# Tabletop charcoal grill with a battery fan

**Who it is for**
- Up to five people eating at a balcony, garden or campsite table.
- They want charcoal food without the smoke, the long wait and the hot sides of a small grill.

**Cooking**
- Cooking surface at least 250 mm across, with no gap over 13 mm that a thin sausage could drop through.
- Carries 4 kg of food, spread out.
- Ready 5 minutes after lighting. One fill lasts at least 30 minutes at full heat.
- Heat can be changed during the meal.
- Fat stays off the fire.

**Safety and handling**
- No embers reach people or the table.
- Outer side no hotter than 60 °C at full heat, so a lit grill can be moved.
- Stays in one piece when lifted by its top edge.
- Does not tip when 40 N presses down on that edge.
- Greasy parts come out for washing without tools, with no more than 20 N from a finger.

**Power**
- Ordinary shop batteries, at least 15 hours at full fan.
- The fan can be reached with hand tools.

**Size and surroundings**
- At most 410 mm across when closed up, everything included, and 260 mm high.
- At most 4.5 kg without charcoal.
- Used outdoors in damp, grease and ash.
- Surfaces that touch food comply with EC 1935/2004.

**Business**
- 100,000 a year.
- Factory cost below €35, for a shop price near €130.

**Who makes it**
- We are a housewares maker with moulding, machining, wire and tube forming, welding, enamelling, painting, polishing and a press shop. Regular suppliers cover castings, springs, rubber, glass, textiles, woven metal, electrical parts and fasteners.

# The design

Heights are measured from the table. "Shut" means that the latches are closed.

## What the brief comes down to

- **Lifting:** 4.1 kg plus about 0.25 kg of charcoal weighs 43 N. All of it may hang on one side if the grill is lifted crookedly.
- **Food:** 4 kg is about 40 N on the bars.
- **Tipping:** 40 N acts on a rail whose outer edge is 173.5 mm from the middle.
- **Heat:** the fire, the plastics and the user's hands share a width of 410 mm.

## Decisions

**1. Keep the fire in the middle, under a roof.**
An open bed as wide as the 250 mm cooking surface heats evenly, but all the fat lands on it. A ring of coals round the edge leaves the middle free for fat, but puts the fire against the outer wall. I choose a central canister. A lid and a 146 mm corrugated shield cover it, and heat leaves through its side. The polished bowl reflects heat to the food and collects the fat.

The canister's inside is about 126 mm across and 95 mm high: π × 6.3² × 9.5 = 1.2 litres. At roughly 0.2 kg per litre that is 240 g of charcoal, or about 7 MJ: 4 kW for 30 minutes. The wall is woven 304 mesh with 1 mm openings and 0.4 mm wire, so (1/1.4)² = 51 % of it is open.

**2. Put the fan beside the fire's axis.**
A fan straight under the canister catches whatever falls through. This one stands 58 mm off the middle, opposite the batteries. It blows into the room under a galvanised hood, which the battery case shares, and from there up a central tube. The tube's 19 holes of 5.5 mm are the narrowest place, at 451 mm². The canister's floor has no holes within 26 mm of its middle, so it roofs the 40 mm air opening below. Ash falls into the groove where the lighting gel burns. Switching the fan off over live coals stops the cooling air; how hot cells, fan and base then get has still to be worked out and measured.

**3. Two walls with air between them.**
A single bowl is too hot to touch. Insulation would add cost and soak up grease. A second, slotted shell stands about 19 mm or more outside the bowl below its flange. Air enters by 47 slots and leaves by 12 vents in the flange. The shell is powder-coated DC01, 0.76 mm thick. It touches no food, so the cost aim rules out stainless here. The bowl is 0.61 mm 304.

Air alone would leave the shell's side at an estimated 65 °C on a still day of 25 °C. So a bright liner of 0.61 mm aluminium stands between the two, with at least 7 mm of air on either side. I take emissivities of 0.2 for the bowl, 0.1 for the liner and 0.9 for the paint. Radiation then meets a resistance of 14 + 10.1 = 24.1 instead of 5.1, and 21 % of it gets through. If half of the shell's heat comes by radiation, the side is at 25 + 40 × (0.5 + 0.5 × 0.21) = 49 °C. Even a share of one sixth keeps it just below 60 °C.

That holds behind the liner, from 78 mm up. Lower down only its legs remain, and the shell round the knob still sees the bowl's curved underside. If half of the radiation arrives there unscreened, 0.5 + 0.5 × 0.21 = 0.6 of it gets through, and the wall is at 25 + 40 × (0.5 + 0.5 × 0.6) = 57 °C. With a share of one sixth it would be 62 °C, so this band has to be measured too. If it passes 60 °C, the liner's lower edge must come further down. The bowl's bare flange stands nearly 4 mm outside the shell, and neither it nor the top rail is in these sums. Their temperatures must be worked out before release; above 60 °C the flange needs a guard and the grill cool grips.

The liner's three feet drop over the weld nuts in the shell's floor, which keeps its legs away from the control and the leads. The nuts stand 5 mm through the feet, and the bowl lets the liner rise only about 4 mm.

**4. Lift by the grate, so latch the grate down.**
The top rail is the natural handle, so the grate must hold everything below it. Screws need tools. A rigid hook needs adjusting, because several pressed parts stack up under it. I use two toggle latches with a bowed spring hook.

- Shut, the pull passes 3.5 mm inside the lever's pivot, which keeps the lever against its stop.
- The hook is 301 strip, 15 × 0.76 mm. It is formed to be stretched 1.8 mm when shut. At an estimated 45 N/mm it pulls about 80 N.
- Lever effort is 80 × 3.5 / 35 = 8 N at the tip, about 10 N with friction.
- At dead centre the hook is stretched 0.9 mm more and its flattened bow is stiffer, so the pull is an estimated 130 N. The bow stands 9.6 mm off the line of pull, so the stress is 130 × 9.6 / 1.44 = 870 MPa, against a proof stress of at least 965 MPa.

**5. A grate of plain wire.**
There are 21 rows of 3 mm 304 wire at 14 mm pitch, which leaves 11 mm clear. At that pitch the two outermost would leave 14 mm to the ring, so they stand 1.5 mm further out, with (14 + 11) / 2 = 12.5 mm on either side. They lie on a 4 mm ring and three cross bars. If 13 bars share 40 N at mid-span, without help from the cross bars, each sees 3.08 × 311 / 4 / 2.65 = 90 MPa. Soft 304 yields at about 205 MPa cold and 90 MPa at 550 °C; food that is spread out halves the stress to 45 MPa. Two rows form one closed loop whose ends are the lugs for the hooks. Two others turn down into the bowl's vents and centre the grate.

**6. Three feet, with skids to catch it.**
Three feet do not rock on an uneven table, but their tipping line is only 56 mm from the middle: 40 × 56 / (173.5 − 56) = 19 N on the rail tips it. Four feet on the same circle reach 34 N, and rock. Three skids between the feet, 0.8 mm off the table, move the line out to about 110 mm: 40 × 110 / 63.5 = 69 N.

**7. Four AA cells and no circuit board.**
The fan and lamp take about 0.7 W. Four alkaline AA cells give 2.5 Ah × 6 V / 0.7 W, about 20 hours. AAA cells give about 10 and miss the target. A 50 ohm potentiometer in series with the 60 ohm fan gives it 6 × 60 / 110 = 3.3 V at the low end and 6 V at the top. A control board would waste less power but costs more.

## Making 100,000 a year

- **Shell, liner, bowl, lid, plate, hood, tube, canister ends:** deep drawn. Holes are pierced afterwards, so they keep their shape. The liner's floor and the wall between its legs are cut away then too. Walls stand straight or open toward the mouth. The rims of shell, liner, bowl, lid and plate and the canister's mouth are curled or hemmed.
- **Canister wall:** bought as a seam-welded mesh sleeve.
- **Grate:** wire cut and bent from coil, resistance welded in a jig. The bars cross the ring and the cross bars where electrodes can reach; cross bars and posts butt against the ring.
- **Latch brackets and levers, cell contacts:** progressive dies.
- **Hooks:** curled and bowed on a multi-slide, then stress relieved. The bow is checked after the oven.
- **Base (PA6-GF30), battery cover (PA6), holder and knob (PC-ABS), bezel (PC):** injection moulded with draft and even walls.
- **Feet:** compression-moulded EPDM.
- **Bought:** fan, potentiometer with switch, lamp, resettable fuse, terminals, rivets, screws.

## Putting it together

1. Weld three M4 nuts into the shell and coat it. Rivet on the latches.
2. Key bezel, lamp and holder through the wall. Clamp them with the potentiometer's nut and push on the knob.
3. Push the contacts into the base, then fit fuse, fan and leads. Rivet the tube to the hood.
4. Screw base and hood to the shell through the three feet. Push on the terminals.
5. Fit cells and cover, and test the fan.
6. Set the liner's feet over the weld nuts. Stack bowl, ignition plate, canister, lid and grate, and shut the latches.

## Check against the brief

| Target | Verdict |
|---|---|
| Surface 250 mm | Met: 286 mm over the outermost bars, 311 mm along the middle one; the shield covers the middle 146 mm |
| Gaps 13 mm | Met: 11 mm between bars, and 12.5 mm on either side of the two outermost |
| 4 kg of food | Met: 45 MPa in the bars when spread out, against 90 MPa at 550 °C |
| 5 minutes to ready, 30 minutes of heat | To be tested |
| Adjustable heat | Met: 270° dial, 3.3 to 6 V; tired cells may not start the fan at the low end: it needs 2.5 V, so below 1.15 V per cell it must be started higher up the dial |
| Fat off the fire | Shield overhangs the lid by 6 mm; to be tested |
| No embers out | 1 mm mesh; to be tested |
| Side 60 °C | Estimated 49 °C in still air behind the liner and 57 °C below its edge, where 62 °C is possible; without it 65 °C, and 50 °C in light wind. The liner narrows the air gap, so the side is to be tested with it, also round the knob. Flange and rail: not shown yet |
| Lifts in one piece | Met: 43 N on one latch, against a clamp of 58 N in the loosest stack |
| 40 N on the edge | Met: 69 N, after rocking about 1° onto a skid |
| Tool-free, 20 N | Met: about 10 N, about 13 N in the tightest stack |
| 15 hours | Met: about 20 |
| Fan reachable | Met: three screws release base and hood; one fan lead is soldered |
| 410 × 260 mm | Met: 369 mm over the latches, 234 mm high |
| 4.5 kg | Met: 4.1 kg |
| Damp, grease and ash | Stainless, coated or zinc-plated steel and aluminium; fan and contacts are unsealed, so corrosion and wet running are to be tested |
| Food contact | 304 chosen for it; migration to be tested |
| €35 | Not costed; parts and labour have to be added up. Served by the coated steel shell, series control and bought mesh; the liner adds cost |

Still open: nothing adjusts the latches, so 0.5 mm of stack either way moves the clamp between an estimated 58 and 107 N. The tightest case reaches about 1000 MPa and may set the hook slightly. Its bow and stretch must be changed to stay under 965 MPa and still clamp with more than 43 N. Plus and minus are marked in the battery case, but nothing stops a reversed cell. The other three would charge it and it could leak or burst, so each plus contact needs ribs that let only a cell's narrow plus end through, and its sprung tongue must stay behind them. This need is missed. The plus end stands out by only about 1 mm, and cells differ by more than that in length. Rib depth, the plus tongue's free position and the minus tongue's travel have to be worked out together. The liner lifts out like the bowl; if it is left out, the side is back at 65 °C. That is over the limit, so the liner must be fixed to the shell, or the bowl kept from seating without it. The model does neither yet.

The model that follows doesn't yet have the ribs. They hold up its release, because without them someone could get hurt.

design.py (build123d, millimetres) builds the pieces and their assembly, and ends with product, the parts list, where each made piece names the folder of its shop programs. Its other words: bodies: what moves as one, the first standing still; joins: how the copies of a body hold; joints: a tree, each at 0 in the pose drawn; after: joints that move first; holds_by: the pair that keeps a setting, or hand, or load; loose: taken away before the rest moves; stops: copies that meet at the end of a range; cables: drawn only; order: each copy with the way it comes from, and how far; show: about six seconds of the product at work; bends: pressed aside as the other moves; carries: the load of its use; yearly: how many are made in a year; spec: the ratings, loads, sizes and flows of such a product; turn: leaves its place by turning. Part 1 of 2:

FILE: design.py
"""Tabletop charcoal grill with a battery fan."""
from math import asin, atan2, copysign, cos, degrees, hypot, radians, sin, sqrt, tan

from build123d import *


# Sheet gauges
SHELL_T, BOWL_T, THIN_T, LATCH_T, HOOK_T, CONTACT_T = 0.76, 0.61, 0.46, 0.91, 0.76, 0.25

# Shell. The rows of a drawn piece are (r, z, bend radius) on its upper face; a rim goes on from them in (flat, inner radius, angle).
SHELL_Z, FLANGE_Z = 9, 204
LOWER_LEAN, UPPER_LEAN = 19.5, 3
KNEE_R, KNEE_Z, BELLY_R = 167, 106, 400
RIM_Z = FLANGE_Z - BOWL_T
BEAD_R = 0.9  # inside of the bead
SHELL_RIM = [(0, BEAD_R, 285)]  # curled inward
OPENING_R = 105  # floor opening
SLOT_W, LONG_SLOTS, SHORT_SLOTS = 4, 32, 16  # evenly spaced all round
LONG_SLOT_Z, SHORT_SLOT_Z = (69, 154), (32, 45)


def wall_r(z, depth=0.0):
    """Radius of the shell's inner face, or of a face `depth` further out: two cones and the belly between them."""
    lower, upper = radians(LOWER_LEAN), radians(UPPER_LEAN)
    reach = BELLY_R * tan((lower - upper) / 2)
    if KNEE_Z - reach * cos(lower) < z < KNEE_Z + reach * cos(upper):
        centre_r, centre_z = KNEE_R + reach * sin(upper) - BELLY_R * cos(upper), KNEE_Z + reach * cos(upper) + BELLY_R * sin(upper)
        return centre_r + sqrt((BELLY_R + depth) ** 2 - (z - centre_z) ** 2)
    lean = lower if z < KNEE_Z else upper
    return KNEE_R + (z - KNEE_Z) * tan(lean) + depth / cos(lean)


FLOOR_Z = SHELL_Z + SHELL_T
BEAD_Z = RIM_Z - (BEAD_R + SHELL_T) - BEAD_R * sin(radians(UPPER_LEAN))
SHELL_ROWS = [(0, FLOOR_Z, 0), (wall_r(FLOOR_Z), FLOOR_Z, 7), (KNEE_R, KNEE_Z, BELLY_R), (wall_r(BEAD_Z), BEAD_Z, 0)]

# Inner bowl
BOWL_Z, INLET_Z, INLET_R = 78, 84, 23  # floor and raised inlet
FLANGE_R, LEDGE_Z, SKIRT_Z = 176.5, FLANGE_Z - 2, FLANGE_Z - 2.8
BOWL_ROWS = [(0, INLET_Z, 0), (27, INLET_Z, 4), (35, BOWL_Z, 4), (132, BOWL_Z, 45), (153, LEDGE_Z, 3),
             (160, LEDGE_Z, 2), (162.5, FLANGE_Z, 2.5), (FLANGE_R, FLANGE_Z, 1.4), (FLANGE_R, SKIRT_Z, 0)]
BOWL_RIM = [(0, BOWL_T, -180), (1.2, 0, 0)]  # hemmed inward
VENTS, VENT_R, VENT_ARC = 12, 167, 16.5
NOTCH_W, NOTCH_Z = 22, FLANGE_Z - 1.5  # the skirt drops over the latch brackets, which line the vents up for the grate's pegs

# Ignition plate: raised air opening, gel groove, seat and centring rim
GROOVE_Z, AIR_HOLE_Z, SEAT_Z, AIR_HOLE_R = BOWL_Z + THIN_T, 92, 96, 20
PLATE_ROWS = [(0, AIR_HOLE_Z, 0), (25.5, AIR_HOLE_Z, 3), (36, GROOVE_Z, 3), (45, GROOVE_Z, 3), (57, SEAT_Z, 2.5),
              (65, SEAT_Z, 2), (66.5, SEAT_Z + 8, 2.5), (71, SEAT_Z + 8, 0)]
HEM_LEFT, HEM_RIGHT = ([(0, THIN_T, turn), (4 * THIN_T, 0, 0)] for turn in (180, -180))  # on the thin pieces' edges

# Charcoal canister
CAN_Z = SEAT_Z + THIN_T  # inside of its floor
CAN_R, CAN_H, CAN_CORNER, BAND = 64, 92, 1.5, 8
WALL_Z = CAN_Z + CAN_CORNER
CAN_TOP = WALL_Z + CAN_H + CAN_CORNER + THIN_T
MESH_WIRE, MESH_OPENING, MESH_FOLD = 0.4, 1, 6  # woven spark mesh, 51 % open; its edges are folded double inside the rims
WEFT_STEP = 14  # the weave has the same pitch both ways; every 14th hoop wire is drawn
CAN_FLOOR_ROWS = [(0, CAN_Z, 0), (CAN_R, CAN_Z, CAN_CORNER), (CAN_R, CAN_Z + BAND, 0)]
FLOOR_HOLE_D, FLOOR_RINGS = 5, [(29, 18), (38, 24), (47, 30)]  # radius, holes
CAN_RING_ROWS = [(0, CAN_TOP, 0), (CAN_R + THIN_T, CAN_TOP, CAN_CORNER + THIN_T), (CAN_R + THIN_T, CAN_TOP - BAND, 0)]
MOUTH_R = 59  # where its hem begins
LID_Z, LID_R = CAN_TOP + THIN_T, CAN_R + 1.5
LID_ROWS = [(0, LID_Z + 7, 0), (18, LID_Z + 7, 30), (44, LID_Z, 2), (47, LID_Z - 3, 1.5), (53, LID_Z - 3, 1.5),
            (56, LID_Z, 2), (LID_R, LID_Z, 2.6), (LID_R, LID_Z - 8, 0)]
DIMPLES, DIMPLE_RING, DIMPLE_R, DIMPLE_H = 10, 50, 3, 0.6  # in the floor of the lid's groove

# Grate
RING_R, RING_D, BAR_D, BAR_PITCH = 157.5, 4, 3, 14
RING_Z = LEDGE_Z + RING_D / 2
SET_DOWN = 0.045
BAR_Z = RING_Z + (RING_D + BAR_D) / 2 - SET_DOWN
BAR_ROWS, LOOP_ROW, PEG_ROW = (0, 2, 3, 4, 5, 6, 7, 9, 10), 1, 8  # rows counted from the middle
EDGE_SHIFT = 1.5  # the outermost bars stand this much further out, halfway between their neighbours and the ring
WIRE_BEND, LUG_X, PEG_DROP = 4.5, 171, 10.5
KINK_X, DIP_X, DIP = 159, 164, 2.25  # a lug's legs dip to stand on the bowl's flange, which takes the hook's pull
PEG_X = round(sqrt(VENT_R ** 2 - (PEG_ROW * BAR_PITCH) ** 2), 1)
CROSS_X, CROSS_Z = 102, BAR_Z - BAR_D + SET_DOWN
TOP_RAIL_D, TOP_RAIL_R, TOP_RAIL_Z, LOW_RAIL_Z = 5, 171, 231.5, 216.5
POST_ANGLES = (50, 130, 230, 310)
POST_LEAN = degrees(atan2(TOP_RAIL_R - RING_R, TOP_RAIL_Z - RING_Z))
POST_L = hypot(TOP_RAIL_R - RING_R, TOP_RAIL_Z - RING_Z) - (RING_D + TOP_RAIL_D) / 2
LOW_RAIL_R = RING_R + (LOW_RAIL_Z - RING_Z) * tan(radians(POST_LEAN)) + RING_D / cos(radians(POST_LEAN))
SHIELD_R, WAVE_H, WAVE_R = 73, 2.8, 4

# Toggle latches: shut, the pull from hook rivet to lug passes 3.5 mm inside the lever's pivot; about 10 N shut or free them.
# A latch's frame stands on the shell's outer face: x outward, z up the wall.
LATCH_Z, PIVOT_X, CRANK_X, CRANK = 186, 6.5, 5.3, 10
PIN_D, PIN_HOLE_D, EYE_R = 4, 4.2, 4
TAIL_D, TAIL_HOLE_D, RIVET_D, RIVET_HOLE_D = 3, 3.1, 3, 3.2  # a pivot rivet's hollow tail, and the brackets' rivets
HOOK_W, LEVER_W, SIDE_PLAY = 15, 21.5, 0.25
BRACKET_W, FORK_W = LEVER_W - 2 * (SIDE_PLAY + LATCH_T), HOOK_W + 2 * SIDE_PLAY
BRACKET_TOP, BRACKET_L, BRACKET_RIVETS = 16, 24, (-3, -19)
SIDE_X = CRANK_X - PIN_D / 2 - 0.4  # the bracket's sides clear the hook's rivet
LEVER_L, LEVER_LEAN, WEB_X, NOSE, FORK_L, FORK_R, TIP_H = 35, 5, 5.8, 1.2, 21, 2, 3.8
CRANK_PIN = Vector(CRANK_X - PIVOT_X, 0, -CRANK).rotate(Axis.Y, -LEVER_LEAN)  # in the lever
HEEL_W, HEEL_Z = 14, -BRACKET_L - 1  # the shut lever lands on the bracket's heel, which turns out here
HEEL_X = PIVOT_X + (WEB_X - LATCH_T + (HEEL_Z - 2 * LATCH_T) * sin(radians(LEVER_LEAN))) / cos(radians(LEVER_LEAN))
LEVER_OPEN, HOOK_IN, HOOK_OPEN = 118, -16.5, 119
BOW_R, CURL_R, HOOK_FLAT, EYE_WRAP, LIP_WRAP, LIP_L = 25, 3.1, 2, 295, 105, 1.5
EYE_BUSH_D = 6  # spring strip curls no tighter than four thicknesses, so a bush fills the hook's eye
# Side views (x, z, corner radius), from the top of the web round to its foot; z = 0 at the lever's pivot
BRACKET_SIDE = [(0, BRACKET_TOP, 0), (SIDE_X, BRACKET_TOP, 1), (SIDE_X, EYE_R, 0.5), (PIVOT_X + EYE_R, EYE_R, 3.8),
                (PIVOT_X + EYE_R, -EYE_R, 3.8), (SIDE_X, -EYE_R, 1), (SIDE_X, -BRACKET_L, 1), (0, -BRACKET_L, 0)]
LEVER_SIDE = [(WEB_X, NOSE, 0), (3.8, NOSE, 0.5), (2.4, EYE_R, 2), (-EYE_R, EYE_R, 3.8), (-EYE_R - 0.3, -CRANK - 3.5, 4),
              (0.5, -FORK_L + 2, 6), (WEB_X - TIP_H, -LEVER_L, 0.8), (WEB_X, -LEVER_L, 0)]
LATCH = Pos(wall_r(LATCH_Z, SHELL_T), 0, LATCH_Z) * Rot(0, UPPER_LEAN, 0)
LEVER_AT = LATCH * Pos(PIVOT_X, 0, 0) * Rot(0, LEVER_LEAN, 0)
HOOK_AT = (LATCH * Pos(CRANK_X, 0, -CRANK)).position

# Fan control. Its frame stands on the shell's outer face: z outward along the shaft, y up.
KNOB_Z, KNOB_TILT, KNOB_TURN = 43, 13, 270
CONTROL = Pos(0, -wall_r(KNOB_Z, SHELL_T), KNOB_Z) * Rot(90 + KNOB_TILT, 0, 0)
KNOB_R, KNOB_BACK, KNOB_FACE, POINTER_ANGLE = 13, 4.6, 17, 255
BEZEL_R, BEZEL_WAIST, BEZEL_FLOOR, BEZEL_LIP = 17, 2, 3.6, 5.2
WELL_R, NUT_SEAT, WASHER_SEAT = 8.4, 2.2, -3  # the nut is sunk in the bezel, the thick washer in the holder
HOLDER_R, HOLDER_BACK, SKIN = 18, -4.4, 1.6
THICK_WASHER, THIN_WASHER, NUT_H = 1.6, 0.5, 2
POT_Z = WASHER_SEAT - THICK_WASHER
BUSH_D, BUSH_HOLE_D, BUSH_END = 8, 8.4, POT_Z + 10  # M8 x 0.75 potentiometer bush, 10 long
SHAFT_D, SHAFT_TEETH, TOOTH_H, SHAFT_END = 6, 18, 0.3, POT_Z + 20  # 6 mm split shaft with an 18-tooth knurl, 20 long
GRIP = 0.045  # push fits as they sit; the split shaft springs 0.2 further when it is free
LAMP_Y, LAMP_Z, LAMP_D, LAMP_L, LAMP_FLANGE = 13, -2.6, 3, 5.2, 1  # 3 mm LED in the top of the bezel
LEG_W, LEG_PITCH, LEG_L = 0.5, 2.54, 10  # its cropped legs
KEY_D, KEY_HOLE_D = 5.4, 5.8  # the bezel's tube round the lamp
BOARD_W, LUG_W, LUG_T, LUG_TIP = 15, 2.8, 0.5, 17  # the potentiometer's terminal board and its 2.8 x 0.5 tabs
POT_LUGS = [(-5, LUG_TIP, -3), (0, LUG_TIP, -3), (5, LUG_TIP, -3)]  # clockwise end, wiper and start, from its shoulder
SWITCH_LUGS, LEG_TIPS = [(-4, LUG_TIP, -19), (4, LUG_TIP, -19)], [(way * LEG_PITCH / 2, 0, -LEG_L) for way in (-1, 1)]
TERMINAL_L, TERMINAL_GRIP = 14, 5

# Base, fan, hood and air tube. The fan blows into the room under the hood, and the air leaves it by the tube
BASE_R, BASE_T, WALL, DRAFT = 123, 2.5, 2, 1
DECK_Z = SHELL_Z - THIN_T  # the base's top; the foot screws clamp the hood's flange between it and the shell
BASE_Z = DECK_Z - BASE_T
FOOT_R, FOOT_D, FOOT_WEB, SPACER_D, SCREW_HOLE_D = 113, 20, 1.5, 7.4, 4.8
FOOT_ANGLES, WELD_NUT_H, WELD_NUT_T = (90, 210, 330), 6, 0.9
FOOT_SPOTS = [(FOOT_R * cos(radians(a)), FOOT_R * sin(radians(a))) for a in FOOT_ANGLES]
SKID_R, SKID_ARC, SKID_Z = 118, 50, 0.8  # between the feet, just clear of the table: they catch the grill before it can tip
FAN_Y, FAN_Z, FAN_W, FAN_H, FAN_HOLES, FAN_HOLE_D = 58, 17, 50, 10, 40, 3.4  # 50 mm fan, holes 40 apart
PILOT_D, GRILLE_W, GRILLE_PITCH = 2.3, 5, 8
HOOD_Z, HOOD_R, HOOD_CROWN = 46, 102.5, 4
HOOD_ROWS = [(0, HOOD_Z, 0), (38, HOOD_Z, 20), (HOOD_R, HOOD_Z - HOOD_CROWN, 5), (HOOD_R, SHELL_Z, 2), (BASE_R - 1.5, SHELL_Z, 0)]
COMB_TURN, COMB_W, COMB_Z, LEAD_D, LEAD_Z, LEAD_XS = -45, 13, 19, 1.3, 15, (-3.2, 0, 3.2)  # three leads leave the hood here
TUBE_Z, TUBE_R, TUBE_TOP, TUBE_FLANGE_R = HOOD_Z + THIN_T, 22, 89, 33
TUBE_ROWS = [(0, TUBE_TOP, 0), (TUBE_R, TUBE_TOP, 4), (TUBE_R, TUBE_Z, 2.5), (TUBE_FLANGE_R, TUBE_Z, 0)]
TUBE_HOLE_D, TUBE_RINGS, TUBE_RIVETS = 5.5, [(0, 1), (7.5, 6), (15, 12)], [(27.5, 4)]

# Liner between bowl and shell; its feet lie on the weld nuts' flanges
LINER_Z, LINER_LOW, LINER_TOP = FLOOR_Z + WELD_NUT_T + BOWL_T, 78, 197
LINER_FOOT_R, LINER_LEG_W, LINER_HOLE_D = 106, 18, 6.2
LINER_ROWS = [(0, LINER_Z, 0), (124, LINER_Z, 3), (147, LINER_LOW, 40), (160.5, LINER_TOP, 0)]

# Battery case for four AA cells (IEC R6, 14.5 x 50.5 at most)
CASE_Y, CASE_X, CASE_HALF, CEILING = -60, 28.8, 30.2, 29
CELL_D, CELL_L, CELL_PITCH, CELL_Z = 14.3, 50.3, 15, 14
CELL_YS = [(k - 1.5) * CELL_PITCH for k in range(4)]
CELL_WAYS = (-1, 1, -1, 1)  # the end of the case that each cell's plus points to
FINGER_W, FINGER_L = 21, 13  # room for a fingertip beside the first cell
MARK_X, MARK_L, MARK_W, MARK_DEPTH = 19, 6, 1.2, 0.4  # plus and minus
BRIDGE_W, END_W, CONTACT_H, CONTACT_SLOT, LIP_T = 26, 11, 19, 0.35, 2
TANG, TANG_Z = 0.3, (-0.8, -2.8)  # barbs on a contact's edges, drawn into the slot that they bite
BRIDGES = [(1, -CELL_PITCH), (1, CELL_PITCH), (-1, 0)]  # end of the case, y
ENDS = [(-1, CELL_YS[0]), (-1, CELL_YS[3])]
TONGUE_W, TONGUE_GAP, TONGUE_ROOT, TONGUE_BEND, TONGUE_RISE, TONGUE_BACK, TONGUE_TAIL = 5, 1, 4, 1.5, 18, 54, 4.8
FUSE_R, FUSE_T, FUSE_X, FUSE_LEAD, FUSE_PITCH, FUSE_TIP = 3.7, 3, 8, 0.5, 5.1, -2.5  # radial resettable fuse, lying on the case
FUSE_AT = Pos(CONTACT_T + FUSE_LEAD / 2 - CASE_X, CASE_Y + ENDS[0][1], CEILING + WALL + FUSE_T / 2) * Rot(180, 0, -90)
TAG_W, TAG_H, TAG_HOLE_D, TAG_HOLE_Z = 4, 7.5, 1.2, 5.5
COVER_X, COVER_HALF, CLIP_W, CLIP_T, CLIP_TOP = CASE_X + 8.5, 33, 12, 1.4, 20
CLIP_IN, CLIP_OUT, BARB, TOE, TOE_Y = CASE_X + 3.8, CASE_X + 10, 0.7, 1.8, 18

UP = (Align.CENTER, Align.CENTER, Align.MIN)
DOWN = (Align.CENTER, Align.CENTER, Align.MAX)


def sheet_section(rows, t, plane=Plane.XZ):
    """Section of a pressed sheet whose upper face runs through the rows."""
    with BuildSketch(plane) as section:
        with BuildLine():
            FilletPolyline(*[row[:2] for row in rows], radius=[row[2] for row in rows[1:-1]])
            offset(amount=t, side=Side.RIGHT)
        make_face()
    return section.sketch


def strip_section(start, heading, run, t):
    """Section of a bent strip in XZ. Each item of the run is a flat, then a bend's inner radius and angle."""
    with BuildSketch(Plane.XZ) as section:
        with BuildLine():
            at, way = Vector(start), Vector(1, 0).rotate(Axis.Z, heading)
            for flat, radius, angle in run:
                if flat:
                    at = Line(at, at + way * flat) @ 1
                if angle:
                    arc = JernArc(at, way, radius + t / 2, angle)
                    at, way = arc @ 1, arc % 1
        trace(line_width=t)
    return section.sketch


def drawn(rows, t, rim=None):
    """A round pressing before it is pierced."""
    end = Vector(rows[-1][:2])
    way = (end - Vector(rows[-2][:2])).normalized()
    with BuildPart() as form:
        revolve(sheet_section(rows, t), Axis.Z)
        if rim:
            revolve(strip_section(end + way.rotate(Axis.Z, -90) * t / 2, degrees(atan2(way.Y, way.X)), rim, t), Axis.Z)
    return form.part


def ring_spots(rings):
    return [(r * cos(radians(360 * k / n)), r * sin(radians(360 * k / n))) for r, n in rings for k in range(n)]


def shell_slots():
    """Bearing from +x, and lower and upper end, of each slot; the knob takes the place of the short slot in front."""
    return ([(360 * k / LONG_SLOTS, *LONG_SLOT_Z) for k in range(LONG_SLOTS)]
            + [(360 * k / SHORT_SLOTS - 90, *SHORT_SLOT_Z) for k in range(1, SHORT_SLOTS)])


def shell_holes():
    """Place (z along the hole) and diameter of each round hole in the shell."""
    return ([(Rot(0, 0, a) * LATCH * Pos(0, 0, z) * Rot(0, 90, 0), RIVET_HOLE_D) for a in (0, 180) for z in BRACKET_RIVETS]
            + [(CONTROL, BUSH_HOLE_D), (CONTROL * Pos(0, LAMP_Y, 1), KEY_HOLE_D)]
            + [(Pos(x, y, SHELL_Z), SCREW_HOLE_D) for x, y in FOOT_SPOTS] + [(Pos(0, 0, SHELL_Z), 2 * OPENING_R)])


def shell_room(depth):
    """What the shell encloses, moved out by `depth`, in the control's frame."""
    wall = [row[:2] for row in SHELL_ROWS[1:4]]
    with BuildPart() as room:
        with BuildSketch(Plane.XZ):
            with BuildLine():
                FilletPolyline(*wall, radius=BELLY_R)
                Polyline(wall[-1], (0, BEAD_Z), (0, FLOOR_Z), wall[0])
            make_face()
        revolve(axis=Axis.Z)
    return Pos(0, 0, depth / cos(radians(LOWER_LEAN - KNOB_TILT))) * CONTROL.inverse() * room.part


def make_shell(rows=SHELL_ROWS, rim=SHELL_RIM):
    with BuildPart() as shell:
        add(drawn(rows, SHELL_T, rim))
        for low, high in (LONG_SLOT_Z, SHORT_SLOT_Z):
            with BuildPart(mode=Mode.PRIVATE) as punch:
                with BuildSketch(Plane.YZ.offset(wall_r(low) - 3)), Locations((0, (low + high) / 2)):
                    SlotOverall(high - low, SLOT_W, rotation=90)
                extrude(amount=wall_r(high) - wall_r(low) + 6)
            with Locations(*[Rot(0, 0, bearing) for bearing, start, _ in shell_slots() if start == low]):
                add(punch.part, mode=Mode.SUBTRACT)
        for place, d in shell_holes():
            with Locations(place):
                Cylinder(d / 2, 6, mode=Mode.SUBTRACT)
    return shell.part


def vents():
    """The flange's slots, seen from above."""
    with BuildSketch() as slots:
        for k in range(VENTS):
            with BuildLine(mode=Mode.PRIVATE):
                arc = CenterArc((0, 0), VENT_R, 360 * (k + 0.5) / VENTS - VENT_ARC / 2, VENT_ARC)
            SlotArc(arc, SLOT_W)
    return slots.sketch


def make_inner_bowl(rows=BOWL_ROWS, rim=BOWL_RIM):
    with BuildPart() as bowl:
        add(drawn(rows, BOWL_T, rim))
        with Locations((0, 0, NOTCH_Z)), PolarLocations(FLANGE_R, 2):
            Box(10, NOTCH_W, 10, align=DOWN, mode=Mode.SUBTRACT)
        extrude(Pos(0, 0, FLANGE_Z) * vents(), 2, both=True, mode=Mode.SUBTRACT)
        Cylinder(INLET_R, FLANGE_Z, align=UP, mode=Mode.SUBTRACT)
    return bowl.part

def make_liner(rows=LINER_ROWS, rim=BOWL_RIM):
    """Bright heat shield for the shell. The weld nuts in its feet keep its legs off the control and the leads."""
    with BuildPart() as liner:
        add(drawn(rows, BOWL_T, rim))
        with BuildPart(mode=Mode.SUBTRACT):  # leaves three legs
            Cylinder(FLANGE_R, LINER_LOW, align=UP)
            with PolarLocations(LINER_FOOT_R, 3, FOOT_ANGLES[0]):
                Box(80, LINER_LEG_W, FLANGE_Z, align=(Align.MIN, Align.CENTER, Align.MIN), mode=Mode.SUBTRACT)
        with Locations(*FOOT_SPOTS):
            Cylinder(LINER_HOLE_D / 2, LINER_LOW, align=UP, mode=Mode.SUBTRACT)
    return liner.part


def make_ignition_plate(rows=PLATE_ROWS, rim=HEM_RIGHT):
    with BuildPart() as plate:
        add(drawn(rows, THIN_T, rim))
        Cylinder(AIR_HOLE_R, FLANGE_Z, align=UP, mode=Mode.SUBTRACT)
    return plate.part


def make_canister_floor():
    """Plain over the air opening: ash and embers drop into the gel groove, and not into the fan."""
    with BuildPart() as floor:
        add(drawn(CAN_FLOOR_ROWS, THIN_T))
        with Locations(*ring_spots(FLOOR_RINGS)):
            Cylinder(FLOOR_HOLE_D / 2, FLANGE_Z, align=UP, mode=Mode.SUBTRACT)
    return floor.part


def make_canister_ring(rim=HEM_LEFT):
    with BuildPart() as ring:
        add(drawn(CAN_RING_ROWS, THIN_T))
        Cylinder(MOUTH_R, FLANGE_Z, align=UP, mode=Mode.SUBTRACT)
        revolve(strip_section((MOUTH_R, CAN_TOP - THIN_T / 2), 180, rim, THIN_T), Axis.Z)
    return ring.part


def make_canister_lid(rows=LID_ROWS, rim=HEM_LEFT):
    floor = LID_ROWS[3][1]
    with BuildPart() as lid:
        add(drawn(rows, THIN_T, rim))
        with Locations((0, 0, floor + DIMPLE_R - DIMPLE_H)), PolarLocations(DIMPLE_RING, DIMPLES):
            Sphere(DIMPLE_R + THIN_T, arc_size2=-degrees(asin((DIMPLE_R - DIMPLE_H + THIN_T / 2) / (DIMPLE_R + THIN_T))), align=None)
            Sphere(DIMPLE_R, mode=Mode.SUBTRACT)
    return lid.part


def hood_holes():
    """Place and diameter of the holes for the air tube, its rivets and the foot screws, as the hood lies with its notch toward -y."""
    spots = [((0, 0), HOOD_Z, 2 * TUBE_R), *[(spot, HOOD_Z, RIVET_HOLE_D) for spot in ring_spots(TUBE_RIVETS)],
             *[(spot, SHELL_Z, SCREW_HOLE_D) for spot in FOOT_SPOTS]]
    return [(Vector(*spot, z).rotate(Axis.Z, -COMB_TURN), d) for spot, z, d in spots]


def make_hood():
    """Bright heat shield over cells, fuse and fan. Its notch stands over the base's comb."""
    with BuildPart() as hood:
        add(drawn(HOOD_ROWS, THIN_T))
        for place, d in hood_holes():
            with Locations(place):
                Cylinder(d / 2, 4, mode=Mode.SUBTRACT)
        with Locations((0, -BASE_R)):
            Box(COMB_W + 1, 2 * (BASE_R - HOOD_R + 3), COMB_Z + 0.5, align=UP, mode=Mode.SUBTRACT)
    return hood.part


def make_air_tube():
    """Its pierced top keeps lumps of charcoal out; its round nose leads the bowl on."""
    with BuildPart() as tube:
        add(drawn(TUBE_ROWS, THIN_T))
        with Locations(*ring_spots(TUBE_RINGS)):
            Cylinder(TUBE_HOLE_D / 2, FLANGE_Z, align=UP, mode=Mode.SUBTRACT)
        with Locations(*ring_spots(TUBE_RIVETS)):
            Cylinder(RIVET_HOLE_D / 2, FLANGE_Z, align=UP, mode=Mode.SUBTRACT)
    return tube.part

def hoop(radius, d=RING_D):
    with BuildPart() as ring:
        Torus(radius, d / 2)
    return ring.part


def make_grate_ring():
    return hoop(RING_R)


def make_low_rail():
    return hoop(LOW_RAIL_R)


def make_top_rail():
    return hoop(TOP_RAIL_R, TOP_RAIL_D)


def make_post():
    with BuildPart() as post:
        Cylinder(RING_D / 2, POST_L, align=UP)
    return post.part


def bar_y(row):
    return row * BAR_PITCH + (EDGE_SHIFT if row == BAR_ROWS[-1] else 0)


def bar_length(row):
    return round(2 * sqrt((RING_R + RING_D / 2) ** 2 - bar_y(row) ** 2))


def make_bar(row):
    with BuildPart() as bar:
        Cylinder(BAR_D / 2, bar_length(row), rotation=(0, 90, 0))
    return bar.part


def bent_wire(corners, close=False):
    with BuildPart() as wire:
        with BuildLine() as path:
            FilletPolyline(*corners, radius=WIRE_BEND, close=close)
        with BuildSketch(Plane(path.wire() @ 0, z_dir=path.wire() % 0)):
            Circle(BAR_D / 2)
        sweep(path=path.wire())
    return wire.part


def make_peg_bar():
    """Its ends turn down into the flange's slots and locate the grate."""
    return bent_wire([(-PEG_X, 0, -PEG_DROP), (-PEG_X, 0, 0), (PEG_X, 0, 0), (PEG_X, 0, -PEG_DROP)])


def loop_corners():
    y, leg = LOOP_ROW * BAR_PITCH, [(KINK_X, 0), (DIP_X, -DIP), (LUG_X, 0)]
    lug = [(x, -y, z) for x, z in leg] + [(x, y, z) for x, z in leg[::-1]]
    return lug + [(-x, -y, z) for x, y, z in lug]


def make_latch_loop():
    """Two bars in one; its ends are the lugs that the hooks pull on."""
    return bent_wire(loop_corners(), close=True)


def cross_bar_end(x):
    """Half length and mitre of a cross bar at x that butts against the inside of the ring."""
    inside = RING_R - RING_D / 2
    return sqrt(inside ** 2 - x ** 2), degrees(asin(x / inside))


def make_cross_bar(x):
    half, mitre = cross_bar_end(x)
    with BuildPart() as bar:
        Cylinder(BAR_D / 2, 2 * (half + BAR_D), rotation=(90, 0, 0))
        for way in (1, -1):
            split(bisect_by=Plane((0, way * half, 0), z_dir=(sin(radians(mitre)), way * cos(radians(mitre)), 0)), keep=Keep.BOTTOM)
    return bar.part


def shield_rows(reach=SHIELD_R + 4):
    """Waves whose crests lie on the bars; z = 0 is the top of a bar."""
    crest = THIN_T + WAVE_R * (hypot(1, 2 * WAVE_H / BAR_PITCH) - 1)
    n = round(2 * reach / BAR_PITCH)
    return [(k * BAR_PITCH / 2, crest - k % 2 * WAVE_H, WAVE_R) for k in range(-n, n + 1)]


def make_shield():
    with BuildPart() as shield:
        extrude(sheet_section(shield_rows(), THIN_T, Plane.YZ), SHIELD_R + 1, both=True)
        Cylinder(SHIELD_R, 20, mode=Mode.INTERSECT)
    return shield.part


def channel(width, back, reach):
    """Section of a latch channel in XY: its web's outer face at x = back, its sides out to x = reach."""
    with BuildSketch() as section:
        with BuildLine():
            way = 1 if reach > back else -1
            FilletPolyline((reach, way * width / 2), (back, way * width / 2), (back, -way * width / 2), (reach, -way * width / 2), radius=2 * LATCH_T)
            offset(amount=LATCH_T, side=Side.LEFT)
        make_face()
    return section.sketch


def side_view(corners):
    with BuildSketch(Plane.XZ) as view:
        with BuildLine():
            FilletPolyline(*[c[:2] for c in corners], radius=[c[2] for c in corners[1:-1]])
            Line(corners[-1][:2], corners[0][:2])
        make_face()
    return view.sketch


def make_latch_bracket():
    with BuildPart() as bracket:
        extrude(channel(BRACKET_W, 0, PIVOT_X + EYE_R + 1), BRACKET_L + 1, both=True)
        extrude(side_view(BRACKET_SIDE), BRACKET_W, both=True, mode=Mode.INTERSECT)
        heel = [(-BRACKET_L - HEEL_Z, LATCH_T, 90), (HEEL_X - 2 * LATCH_T, 0, 0)]
        extrude(strip_section((LATCH_T / 2, -BRACKET_L), -90, heel, LATCH_T), HEEL_W / 2, both=True)
        with Locations((PIVOT_X, 0, 0)):
            Cylinder(PIN_HOLE_D / 2, 2 * BRACKET_W, rotation=(90, 0, 0), mode=Mode.SUBTRACT)
        with Locations(*[(0, 0, z) for z in BRACKET_RIVETS]):
            Cylinder(RIVET_HOLE_D / 2, 4, rotation=(0, 90, 0), mode=Mode.SUBTRACT)
    return bracket.part


def make_latch_lever():
    with BuildPart() as lever:
        extrude(channel(LEVER_W, WEB_X, -EYE_R - 1), LEVER_L + 1, both=True)
        extrude(side_view(LEVER_SIDE), LEVER_W, both=True, mode=Mode.INTERSECT)
        with BuildSketch(Plane.YZ):  # the fork that the hook swings in
            RectangleRounded(FORK_W, 2 * FORK_L, FORK_R)
        extrude(amount=2 * WEB_X, mode=Mode.SUBTRACT)
        with Locations((0, 0, 0), CRANK_PIN):  # a rivet's shoulder bears on the side with the small hole
            Cylinder(PIN_HOLE_D / 2, LEVER_W, rotation=(90, 0, 0), align=UP, mode=Mode.SUBTRACT)
            Cylinder(TAIL_HOLE_D / 2, LEVER_W, rotation=(-90, 0, 0), align=UP, mode=Mode.SUBTRACT)
    return lever.part


def hook_run():
    """Start, heading and run of the hook about its rivet: eye, bow and lip. The lip bears on the lug."""
    lug = Vector(LUG_X - HOOK_AT.X, BAR_Z - HOOK_AT.Z)
    half = degrees(asin((lug.length - CURL_R + BAR_D / 2) / 2 / hypot(BOW_R - CURL_R, HOOK_FLAT)))
    skew = degrees(atan2(HOOK_FLAT, BOW_R - CURL_R))
    heading = degrees(atan2(lug.Y, lug.X)) - half + skew - EYE_WRAP
    start = Vector(CURL_R + HOOK_T / 2, 0).rotate(Axis.Z, heading - 90)
    return start, heading, [(0, CURL_R, EYE_WRAP), (HOOK_FLAT, BOW_R, 2 * (half - skew)), (HOOK_FLAT, CURL_R, LIP_WRAP), (LIP_L, 0, 0)]


def make_latch_hook():
    with BuildPart() as hook:
        extrude(strip_section(*hook_run(), HOOK_T), HOOK_W / 2, both=True)
    return hook.part


def make_bezel():
    """A frosted ring that the lamp lights up. Its tube holds the lamp, and keys it to shell and holder."""
    tube_end = LAMP_Z + LAMP_FLANGE
    with BuildPart() as bezel:
        with BuildSketch(Plane.XY.offset(BEZEL_WAIST)) as outline:
            Circle(BEZEL_R)
        extrude(amount=BEZEL_LIP - BEZEL_WAIST, taper=25)
        fillet(bezel.edges().sort_by(Axis.Z)[-1], 0.9)
        extrude(outline.sketch, -6, taper=2)
        with Locations((0, 0, BEZEL_FLOOR)):  # recess for the knob
            Cone(KNOB_R + 0.4, KNOB_R + 0.5, 3, align=UP, mode=Mode.SUBTRACT)
        with Locations((0, 0, NUT_SEAT)):
            Cone(WELL_R, WELL_R + 0.1, 3, align=UP, mode=Mode.SUBTRACT)
        add(control_pocket(BEZEL_WAIST, -6), mode=Mode.SUBTRACT)
        add(shell_room(SHELL_T), mode=Mode.SUBTRACT)
        Cylinder(BUSH_HOLE_D / 2, 20, mode=Mode.SUBTRACT)
        with Locations((0, LAMP_Y, tube_end)):
            Cone(KEY_D / 2 - 0.05, KEY_D / 2, BEZEL_WAIST - tube_end, align=UP)
            Cylinder(LAMP_D / 2 + 0.1, LAMP_L - LAMP_FLANGE + 0.1, align=UP, mode=Mode.SUBTRACT)
    return bezel.part


def control_pocket(floor, depth):
    """What is cored out of bezel and holder, between hub and rim."""
    h, open_by = abs(depth), abs(depth) * tan(radians(DRAFT))
    with BuildPart() as pocket:
        Cone(BEZEL_R - 1.9, BEZEL_R - 1.9 + open_by, h, align=UP)
        for y, r in ((0, WELL_R + 1.6), (LAMP_Y, KEY_HOLE_D / 2 + 1.4)):
            with Locations((0, y)):
                Cone(r, r - open_by, h, align=UP, mode=Mode.SUBTRACT)
    return Pos(0, 0, floor) * Rot(0, 0 if depth > 0 else 180, 0) * pocket.part


def make_holder():
    """It squares the sloping wall for the potentiometer, which two cheeks keep from turning, and shuts the lamp in."""
    with BuildPart() as holder:
        with Locations((0, 0, HOLDER_BACK)):
            Cone(HOLDER_R, HOLDER_R - 0.2, 8, align=UP)
        add(control_pocket(HOLDER_BACK + SKIN, 8), mode=Mode.SUBTRACT)
        add(shell_room(0), mode=Mode.INTERSECT)
        with Locations((0, 0, WASHER_SEAT)):
            Cone(WELL_R, WELL_R - 0.1, 3, align=DOWN, mode=Mode.SUBTRACT)
        Cone(BUSH_HOLE_D / 2 - 0.1, BUSH_HOLE_D / 2 + 0.1, 12, mode=Mode.SUBTRACT)
        with Locations((0, LAMP_Y, LAMP_Z - 0.1)):
            Cone(KEY_HOLE_D / 2 - 0.1, KEY_HOLE_D / 2, 6, align=UP, mode=Mode.SUBTRACT)
            Box(LEG_PITCH + LEG_W + 0.2, LEG_W + 0.15, WALL, align=DOWN, mode=Mode.SUBTRACT)
        with BuildSketch(Plane.XY.offset(HOLDER_BACK)), Locations((-8.5, 0)), GridLocations(0, BOARD_W + 0.4 + WALL, 1, 2):
            Rectangle(7, WALL)
        extrude(amount=-4, taper=DRAFT)
    return holder.part


def knurl(tight=0.0):
    """The shaft's split end, whose halves lean in under the knob."""
    with BuildPart() as end:
        for z, lean in ((BUSH_END, 0), (SHAFT_END, 0.08)):
            with BuildSketch(Plane.XY.offset(z)):
                Polygon(*[Vector(SHAFT_D / 2 - tight - lean - k % 2 * TOOTH_H, 0).rotate(Axis.Z, 180 * k / SHAFT_TEETH)
                          for k in range(2 * SHAFT_TEETH)], align=None)
        loft()
    return end.part


def make_knob():
    with BuildPart() as knob:
        with Locations((0, 0, KNOB_BACK)):
            Cone(KNOB_R, KNOB_R - 0.6, KNOB_FACE - KNOB_BACK, align=UP)
        fillet(knob.edges().sort_by(Axis.Z)[-1], 1)
        with Locations((0, 0, KNOB_BACK)):
            Cone(KNOB_R - SKIN, KNOB_R - SKIN - 0.5, SHAFT_END - KNOB_BACK, align=UP, mode=Mode.SUBTRACT)
        fillet(knob.edges().filter_by_position(Axis.Z, SHAFT_END - 0.1, SHAFT_END + 0.1), 0.6)
        with Locations((0, 0, SHAFT_END)):  # hub
            Cone(SHAFT_D / 2 + 1, SHAFT_D / 2 + 1.1, SHAFT_END - BUSH_END - 1, align=DOWN)
        add(knurl(GRIP), mode=Mode.SUBTRACT)
        with BuildSketch(Plane.XY.offset(KNOB_FACE)):  # pointer
            with PolarLocations(KNOB_R - 4.5, 1, POINTER_ANGLE):
                SlotOverall(6, 1.2)
        extrude(amount=-0.4, mode=Mode.SUBTRACT)
    return knob.part


def make_base():
    """Plate with battery case, fan seat, air grille, lead comb and skids."""
    outer = (2 * (CASE_X + WALL + 0.3), 2 * (CASE_HALF + WALL + 0.3))
    with BuildPart() as base:
        with Locations((0, 0, BASE_Z)):
            Cylinder(BASE_R, BASE_T, align=UP)
        with Locations((0, 0, DECK_Z)):  # rib that centres the hood, and laps its seam against the fan's air
            Cone(HOOD_R - THIN_T - 0.3, HOOD_R - THIN_T - 0.4, 5, align=UP)
            Cone(HOOD_R - 2.4, HOOD_R - 2.3, 5, align=UP, mode=Mode.SUBTRACT)
        with Locations((0, FAN_Y, DECK_Z)):  # the fan's seat
            Cone(FAN_W / 2 + 0.8, FAN_W / 2 + 0.7, FAN_Z - DECK_Z, align=UP)
            Cone(FAN_W / 2 - 1.1, FAN_W / 2 - 1, FAN_Z - DECK_Z, align=UP, mode=Mode.SUBTRACT)
            with GridLocations(FAN_HOLES, FAN_HOLES, 2, 2):
                Cone(3.3, 3.2, FAN_Z - DECK_Z, align=UP)
                Cylinder(PILOT_D / 2, FAN_Z - DECK_Z, align=UP, mode=Mode.SUBTRACT)
        with Locations(*[(x, y, BASE_Z) for x, y in FOOT_SPOTS]):  # spacers through the feet
            Cylinder(SPACER_D / 2, FOOT_WEB, align=DOWN)
            Cylinder(SCREW_HOLE_D / 2, 10, mode=Mode.SUBTRACT)
        with BuildSketch(Plane.XY.offset(BASE_Z)):  # skids
            for angle in FOOT_ANGLES:
                with BuildLine(mode=Mode.PRIVATE):
                    arc = CenterArc((0, 0), SKID_R, angle + 180 - SKID_ARC / 2, SKID_ARC)
                SlotArc(arc, WALL)
        extrude(amount=BASE_Z - SKID_Z, dir=(0, 0, -1), taper=DRAFT)
        with BuildSketch(Plane.XY.offset(DECK_Z)):
            with Locations((0, CASE_Y)):
                RectangleRounded(*outer, 2)
            with Locations((0, CASE_Y + FINGER_L)):
                RectangleRounded(FINGER_W + 2 * (WALL + 0.4), outer[1], 3)
        extrude(amount=CEILING + WALL - DECK_Z, taper=DRAFT)
        add(Pos(0, CASE_Y) * cell_bay(), mode=Mode.SUBTRACT)
        with Locations(FUSE_AT * Pos(FUSE_X, FUSE_PITCH / 2)), GridLocations(2 * FUSE_R + 1.4 - GRIP, 0, 2, 1):  # jaws for the fuse
            Box(1.4, 3.4, FUSE_T)
        with BuildSketch(Plane.XY.offset(DECK_Z)), Locations(Rot(0, 0, COMB_TURN) * Pos(0, 1 - HOOD_R)):  # comb that grips the leads
            Rectangle(COMB_W, WALL)
        extrude(amount=COMB_Z - DECK_Z, taper=DRAFT)
        with Locations(*[Rot(0, 0, COMB_TURN) * Pos(x, 1 - HOOD_R, LEAD_Z - LEAD_D / 2) for x in LEAD_XS]):
            Box(LEAD_D - 0.1, WALL, COMB_Z, align=UP, mode=Mode.SUBTRACT)
        with BuildSketch():
            for x in (k * GRILLE_PITCH for k in range(-2, 3)):  # grille
                with Locations((x, FAN_Y)):
                    SlotOverall(2 * sqrt((FAN_W / 2 - 3) ** 2 - x ** 2), GRILLE_W, rotation=90)
            with Locations(*[(-COVER_X + 2.5, CASE_Y + y) for y in (-TOE_Y, TOE_Y)]):  # slots for the cover's toes and spring
                Rectangle(5.4, CLIP_W + 0.6)
            with Locations(((CLIP_IN + CLIP_OUT) / 2, CASE_Y)):
                Rectangle(CLIP_OUT - CLIP_IN + 0.4, CLIP_W + 0.6)
        extrude(amount=DECK_Z, mode=Mode.SUBTRACT)
        with Locations(*[(end * (CASE_X - 0.6), CASE_Y + y, CEILING) for end, y in ENDS]):  # slots for the solder tags
            Box(1.2, TAG_W + 0.4, 2 * WALL, align=UP, mode=Mode.SUBTRACT)
    return base.part

def cell_bay():
    """The hollow of the battery case, with finger room, polarity marks, cradles and the contacts' slots."""
    lip, height = CASE_X - CONTACT_SLOT - LIP_T, CEILING - BASE_Z
    with BuildPart() as bay:
        with BuildSketch(Plane.XY.offset(CEILING)):
            Rectangle(2 * lip - 0.4, 2 * CASE_HALF)
            with Locations((0, FINGER_L)):
                RectangleRounded(FINGER_W, 2 * CASE_HALF, 1)
        extrude(amount=-height, taper=-0.55)
        with BuildSketch(Plane.XY.offset(CEILING)):
            for way, y in zip(CELL_WAYS, CELL_YS):
                with Locations((MARK_X, y), (-MARK_X, y)):
                    Rectangle(MARK_W, MARK_L)
                with Locations((way * MARK_X, y)):
                    Rectangle(MARK_L, MARK_W)
        extrude(amount=MARK_DEPTH)
        with BuildSketch(Plane.XY.offset(CEILING)):
            for seats, width in ((BRIDGES, BRIDGE_W), (ENDS, END_W)):
                with Locations(*[Pos(0, y) * Rot(0, 0, 90 - 90 * end) * Pos(CASE_X, 0) for end, y in seats]):
                    Rectangle(CONTACT_SLOT, width - 2 * GRIP, align=(Align.MAX, Align.CENTER))
                    Rectangle(LIP_T + 1.8, width - 2.8, align=(Align.MAX, Align.CENTER))
        extrude(amount=-height, taper=-0.55)
        with BuildPart(mode=Mode.SUBTRACT):
            with BuildSketch(Plane.XY.offset(CEILING)):
                with GridLocations(CELL_L / 2, 0, 2, 1):
                    Rectangle(1.5, 2 * CASE_HALF + 2)
            extrude(amount=CELL_Z + 3 - CEILING, taper=DRAFT)
            with Locations(*[(0, y, CELL_Z) for y in CELL_YS]):
                Cylinder(CELL_D / 2 + 0.1, CELL_L, rotation=(0, 90, 0), mode=Mode.SUBTRACT)
    return bay.part


def make_battery_cover():
    """Two toes hook over the base at one end; a U spring snaps in at the other."""
    under, catch = BASE_Z - WALL, DECK_Z + 0.1
    with BuildPart() as cover:
        with BuildSketch(Plane.XY.offset(under)):
            with Locations(((CLIP_IN + CLIP_T - COVER_X) / 2, 0)):
                RectangleRounded(CLIP_IN + CLIP_T + COVER_X, 2 * COVER_HALF, 3)
            with Locations((0, FINGER_L)):
                RectangleRounded(FINGER_W + 6, 2 * COVER_HALF, 3)
        extrude(amount=WALL)
        with BuildSketch(Plane.XZ.offset(-TOE_Y), Plane.XZ.offset(TOE_Y)):
            Polygon((-COVER_X, BASE_Z), (1.6 - COVER_X, BASE_Z), (1.5 - COVER_X, catch + 1.5), (0.1 - COVER_X - TOE, catch + 1.5),
                    (-COVER_X - TOE, catch), (-COVER_X, catch), align=None)
        extrude(amount=CLIP_W / 2, both=True)
        with BuildSketch(Plane.XZ):
            add(sheet_section([(CLIP_IN, BASE_Z - 1, 0), (CLIP_IN + 0.4, CLIP_TOP, 2.3), (CLIP_OUT - 0.8, CLIP_TOP, 2.3),
                               (CLIP_OUT, catch, 0)], CLIP_T, Plane.XY))
            Polygon((CLIP_OUT - CLIP_T, catch), (CLIP_OUT - CLIP_T + 0.1, under - 1), (CLIP_OUT - 0.1, under - 1), (CLIP_OUT, catch),
                    (CLIP_OUT + 0.2 + BARB, catch), (CLIP_OUT + 0.2 + BARB, catch + 0.4), (CLIP_OUT - 0.5, catch + 3.5), align=None)
        extrude(amount=CLIP_W / 2, both=True)
    return cover.part


def tongue_run():
    """The tongue leans out until its crest lies on the cell's end; its tail leads the cell in from behind the case's lip."""
    rise, middle = radians(TONGUE_RISE), TONGUE_BEND + CONTACT_T / 2
    reach = CASE_X - CONTACT_T - CELL_L / 2
    arm = (reach - 2 * middle * (1 - cos(rise))) / sin(rise)
    return [(TONGUE_ROOT, TONGUE_BEND, -TONGUE_RISE), (arm, TONGUE_BEND, TONGUE_BACK), (TONGUE_TAIL, 0, 0)]


def tang(y):
    """Corners of the barb on the contact's edge at y."""
    return [(y, TANG_Z[0]), (y, TANG_Z[1]), (y + copysign(TANG, y), TANG_Z[1])][::1 if y > 0 else -1]


def contact(width, tongues, tag):
    """Its back lies on x = 0, its top edge on z = 0; legs beside each tongue slide in the case's slots."""
    with BuildPart() as piece:
        with BuildSketch(Plane.YZ):
            Rectangle(width, CONTACT_H, align=(Align.CENTER, Align.MAX))
            with Locations(*[(y, -TONGUE_ROOT + 1) for y in tongues]):
                Rectangle(TONGUE_W + 2 * TONGUE_GAP, CONTACT_H, align=(Align.CENTER, Align.MAX), mode=Mode.SUBTRACT)
            for way in (1, -1):
                add(Face(Wire.make_polygon(tang(way * width / 2))))
            if tag:
                Rectangle(TAG_W, TAG_H, align=(Align.CENTER, Align.MIN))
                with Locations((0, TAG_HOLE_Z)):
                    Circle(TAG_HOLE_D / 2, mode=Mode.SUBTRACT)
        extrude(amount=-CONTACT_T)
        for y in tongues:
            extrude(Pos(0, y) * strip_section((-CONTACT_T / 2, 0), -90, tongue_run(), CONTACT_T), TONGUE_W / 2, both=True)
    return piece.part


def make_bridge_contact():
    return contact(BRIDGE_W, (-CELL_PITCH / 2, CELL_PITCH / 2), tag=False)


def make_end_contact():
    return contact(END_W, (0,), tag=True)


def make_foot():
    """It grips the base's spacer, and the washer squeezes its web."""
    with BuildPart() as foot:
        Cone(FOOT_D / 2 - 1.5, FOOT_D / 2, BASE_Z, align=UP)
        Cone(5.5, 5, BASE_Z - 1.15 * FOOT_WEB, align=UP, mode=Mode.SUBTRACT)
        fillet(foot.edges().group_by(Axis.Z)[0], 0.8)
        Cylinder(0.97 * SPACER_D / 2, BASE_Z, align=UP, mode=Mode.SUBTRACT)
    return foot.part


# Bought parts
def make_screw(d, length, head_d, head_h, point):
    with BuildPart() as screw:
        Cylinder(head_d / 2, head_h, align=UP)
        fillet(screw.edges().sort_by(Axis.Z)[-1], head_h / 2)
        Cylinder(d / 2, length, align=DOWN)
        chamfer(screw.edges().sort_by(Axis.Z)[0], point)
    return screw.part

def make_rivet(grip):
    with BuildPart() as rivet:
        with BuildSketch(Plane.XZ):
            with BuildLine():
                RadiusArc((0, 1.8), (2.6, 0), 2.8)
                Polyline((2.6, 0), (RIVET_D / 2, 0), (RIVET_D / 2, -grip), (2.6, -grip))
                RadiusArc((2.6, -grip), (0, -grip - 1.8), 2.8)
                Line((0, -grip - 1.8), (0, 1.8))
            make_face()
        revolve(axis=Axis.Z)
    return rivet.part


def make_pivot_rivet():
    """Shouldered, with a hollow tail that is rolled over the lever's far side; the shoulder keeps the lever's width."""
    shoulder, grip = PIN_GRIP - LATCH_T, PIN_GRIP
    with BuildPart() as rivet:
        with BuildSketch(Plane.XZ):
            with BuildLine():
                RadiusArc((0, 1.4), (2.8, 0), 3.5)
                Polyline((2.8, 0), (PIN_D / 2, 0), (PIN_D / 2, -shoulder), (TAIL_D / 2, -shoulder), (TAIL_D / 2, -grip), (2.6, -grip))
                ThreePointArc((2.6, -grip), (1.8, -grip - 0.7), (1.1, -grip))
                Polyline((1.1, -grip), (1.1, -shoulder), (0, 0.6 - shoulder), (0, 1.4))
            make_face()
        revolve(axis=Axis.Z)
    return rivet.part


def make_canister_wall():
    """A sleeve of woven wire mesh."""
    pitch = MESH_WIRE + MESH_OPENING
    with BuildPart() as wall:
        with BuildSketch(), PolarLocations(CAN_R - 1.4 * MESH_WIRE, round(radians(360) * CAN_R / pitch)):
            Rectangle(MESH_WIRE, MESH_WIRE)
        extrude(amount=CAN_H)
        with BuildSketch(Plane.XZ):
            with Locations((CAN_R - MESH_WIRE / 2, CAN_H / 2)), GridLocations(0, WEFT_STEP * pitch, 1, 3):
                Rectangle(MESH_WIRE, MESH_WIRE)
            with Locations((CAN_R - MESH_WIRE, CAN_H / 2)), GridLocations(0, CAN_H - MESH_FOLD, 1, 2):
                Rectangle(2 * MESH_WIRE, MESH_FOLD)
        revolve(axis=Axis.Z)
    return wall.part


def make_washer(bore, d, t):
    with BuildPart() as washer:
        Cylinder(d / 2, t, align=UP)
        Cylinder(bore / 2, t, align=UP, mode=Mode.SUBTRACT)
    return washer.part


def make_nut(thread, flats, height):
    with BuildPart() as nut:
        with BuildSketch():
            RegularPolygon(flats / 2, 6, major_radius=False)
            Circle(thread / 2, mode=Mode.SUBTRACT)
        extrude(amount=height)
    return nut.part


def make_weld_nut():
    with BuildPart() as nut:
        Cylinder(7.5, WELD_NUT_T, align=UP)
        Cylinder(2.8, WELD_NUT_H, align=UP)
        Cylinder(2, WELD_NUT_H, align=UP, mode=Mode.SUBTRACT)
    return nut.part


def make_cell():
    with BuildPart() as cell:
        Cylinder(CELL_D / 2, CELL_L - 1.2, align=UP)
        chamfer(cell.edges().filter_by(GeomType.CIRCLE), 0.4)
        Cylinder(2.55, CELL_L, align=UP)
    return cell.part


def make_fan_frame():
    with BuildPart() as frame:
        with BuildSketch():
            RectangleRounded(FAN_W, FAN_W, 4)
            Circle(FAN_W / 2 - 1, mode=Mode.SUBTRACT)
            with GridLocations(FAN_HOLES, FAN_HOLES, 2, 2):
                Circle(FAN_HOLE_D / 2, mode=Mode.SUBTRACT)
        extrude(amount=FAN_H)
        with BuildSketch():
            Circle(11)
            Rectangle(FAN_W - 1, 2.5)
            Rectangle(2.5, FAN_W - 1)
        extrude(amount=1.5)
        Cylinder(1.5, FAN_H - 3, align=UP)
    return frame.part


def make_fan_rotor():
    with BuildPart() as rotor:
        with Locations((0, 0, 2)):
            Cylinder(11, FAN_H - 2.5, align=UP)
        with Locations((0, 0, FAN_H / 2 + 0.7)):
            with PolarLocations(16, 7):
                Box(13, 9.5, 0.8, rotation=(35, 0, 0))
        Cylinder(1.55, FAN_H - 3, align=UP, mode=Mode.SUBTRACT)
    return rotor.part


def make_potentiometer():
    with BuildPart() as pot:
        Cylinder(8.5, 10, align=DOWN)
        Cylinder(7.5, 19, align=DOWN)
        Cylinder(BUSH_D / 2, BUSH_END - POT_Z, align=UP)
        with Locations((0, 7, POT_LUGS[0][2])):
            Box(BOARD_W, 8, 1.5)
        with Locations(*POT_LUGS, *SWITCH_LUGS):
            Box(LUG_W, LUG_TIP - 4, LUG_T, align=(Align.CENTER, Align.MAX, Align.CENTER))
        Cylinder(SHAFT_D / 2 + 0.03, 20, align=UP, mode=Mode.SUBTRACT)
    return pot.part


def make_potentiometer_shaft():
    with BuildPart() as shaft:
        Cylinder(SHAFT_D / 2, BUSH_END - POT_Z, align=UP)
        add(Pos(0, 0, -POT_Z) * knurl())
        with Locations((0, 0, SHAFT_END - POT_Z)):
            Box(1, SHAFT_D, 6, align=DOWN, mode=Mode.SUBTRACT)
    return shaft.part


def make_terminal():
    """Sleeved push-on receptacle; its origin is the tip of the tab."""
    with BuildPart() as terminal:
        with Locations((0, -TERMINAL_GRIP)):
            Box(4.2, TERMINAL_L, 2.6, align=(Align.CENTER, Align.MIN, Align.CENTER))
            Box(LUG_W, TERMINAL_GRIP, LUG_T - GRIP, align=(Align.CENTER, Align.MIN, Align.CENTER), mode=Mode.SUBTRACT)
    return terminal.part


def make_lamp():
    with BuildPart() as lamp:
        Cylinder(LAMP_D / 2, LAMP_L, align=UP)
        fillet(lamp.edges().sort_by(Axis.Z)[-1], 1.4)
        Cylinder(1.9, LAMP_FLANGE, align=UP)
        with Locations(*LEG_TIPS):
            Box(LEG_W, LEG_W, LEG_L, align=UP)
    return lamp.part


def make_lamp_socket():
    """Sleeved socket contact; its origin is the tip of the leg."""
    with BuildPart() as socket:
        with Locations((0, 0, TERMINAL_GRIP)):
            Cylinder(1, TERMINAL_L, align=DOWN)
            Box(LEG_W - GRIP, LEG_W - GRIP, TERMINAL_GRIP, align=DOWN, mode=Mode.SUBTRACT)
    return socket.part


def make_fuse():
    """Its first lead lies on the x axis."""
    with BuildPart() as fuse:
        with Locations((FUSE_X, FUSE_PITCH / 2)):
            Cylinder(FUSE_R, FUSE_T)
        with Locations((FUSE_TIP, 0), (FUSE_TIP, FUSE_PITCH)):
            Cylinder(FUSE_LEAD / 2, FUSE_X - FUSE_TIP, rotation=(0, 90, 0), align=UP)
    return fuse.part


SIDES = (Rot(0, 0, 0), Rot(0, 0, 180))  # right and left
SHAFT_AT, LAMP_AT, FAN_TOP = CONTROL * Pos(0, 0, POT_Z), CONTROL * Pos(0, LAMP_Y, LAMP_Z), Pos(0, FAN_Y, FAN_Z + FAN_H)
FAN_AT = FAN_TOP * Rot(180, 0, 0)  # struts and label up: the fan blows out on that side, toward the fire
POT_AT = SHAFT_AT * Rot(0, 0, 90)  # its tabs point to the left
WIRED_LUGS = POT_LUGS[:2] + SWITCH_LUGS
SHELL_GRIP, PIN_GRIP = round(SHELL_T + LATCH_T, 2), round(LEVER_W + 0.1, 1)


def seat(end, y):
    return Pos(end * CASE_X, CASE_Y + y, CEILING) * Rot(0, 0, 90 - 90 * end)


def bars(row, bar):
    return [Pos(0, y, BAR_Z) * bar for y in sorted({-bar_y(row), bar_y(row)})]


if __name__ == "__main__":
    bracket, lever, hook = make_latch_bracket(), make_latch_lever(), make_latch_hook()
    shell_rivet, pin, post, side_bar = make_rivet(SHELL_GRIP), make_pivot_rivet(), make_post(), make_cross_bar(CROSS_X)
    foot, foot_washer, foot_screw, weld_nut = make_foot(), make_washer(4.3, 9, 0.8), make_screw(4, 12, 7.6, 2.2, 0.45), make_weld_nut()
    fan_screw, tube_rivet, terminal = make_screw(2.9, 16, 5.5, 2.4, 1.1), make_rivet(2 * THIN_T), make_terminal()
    cell, bridge, end_contact, socket = make_cell(), make_bridge_contact(), make_end_contact(), make_lamp_socket()
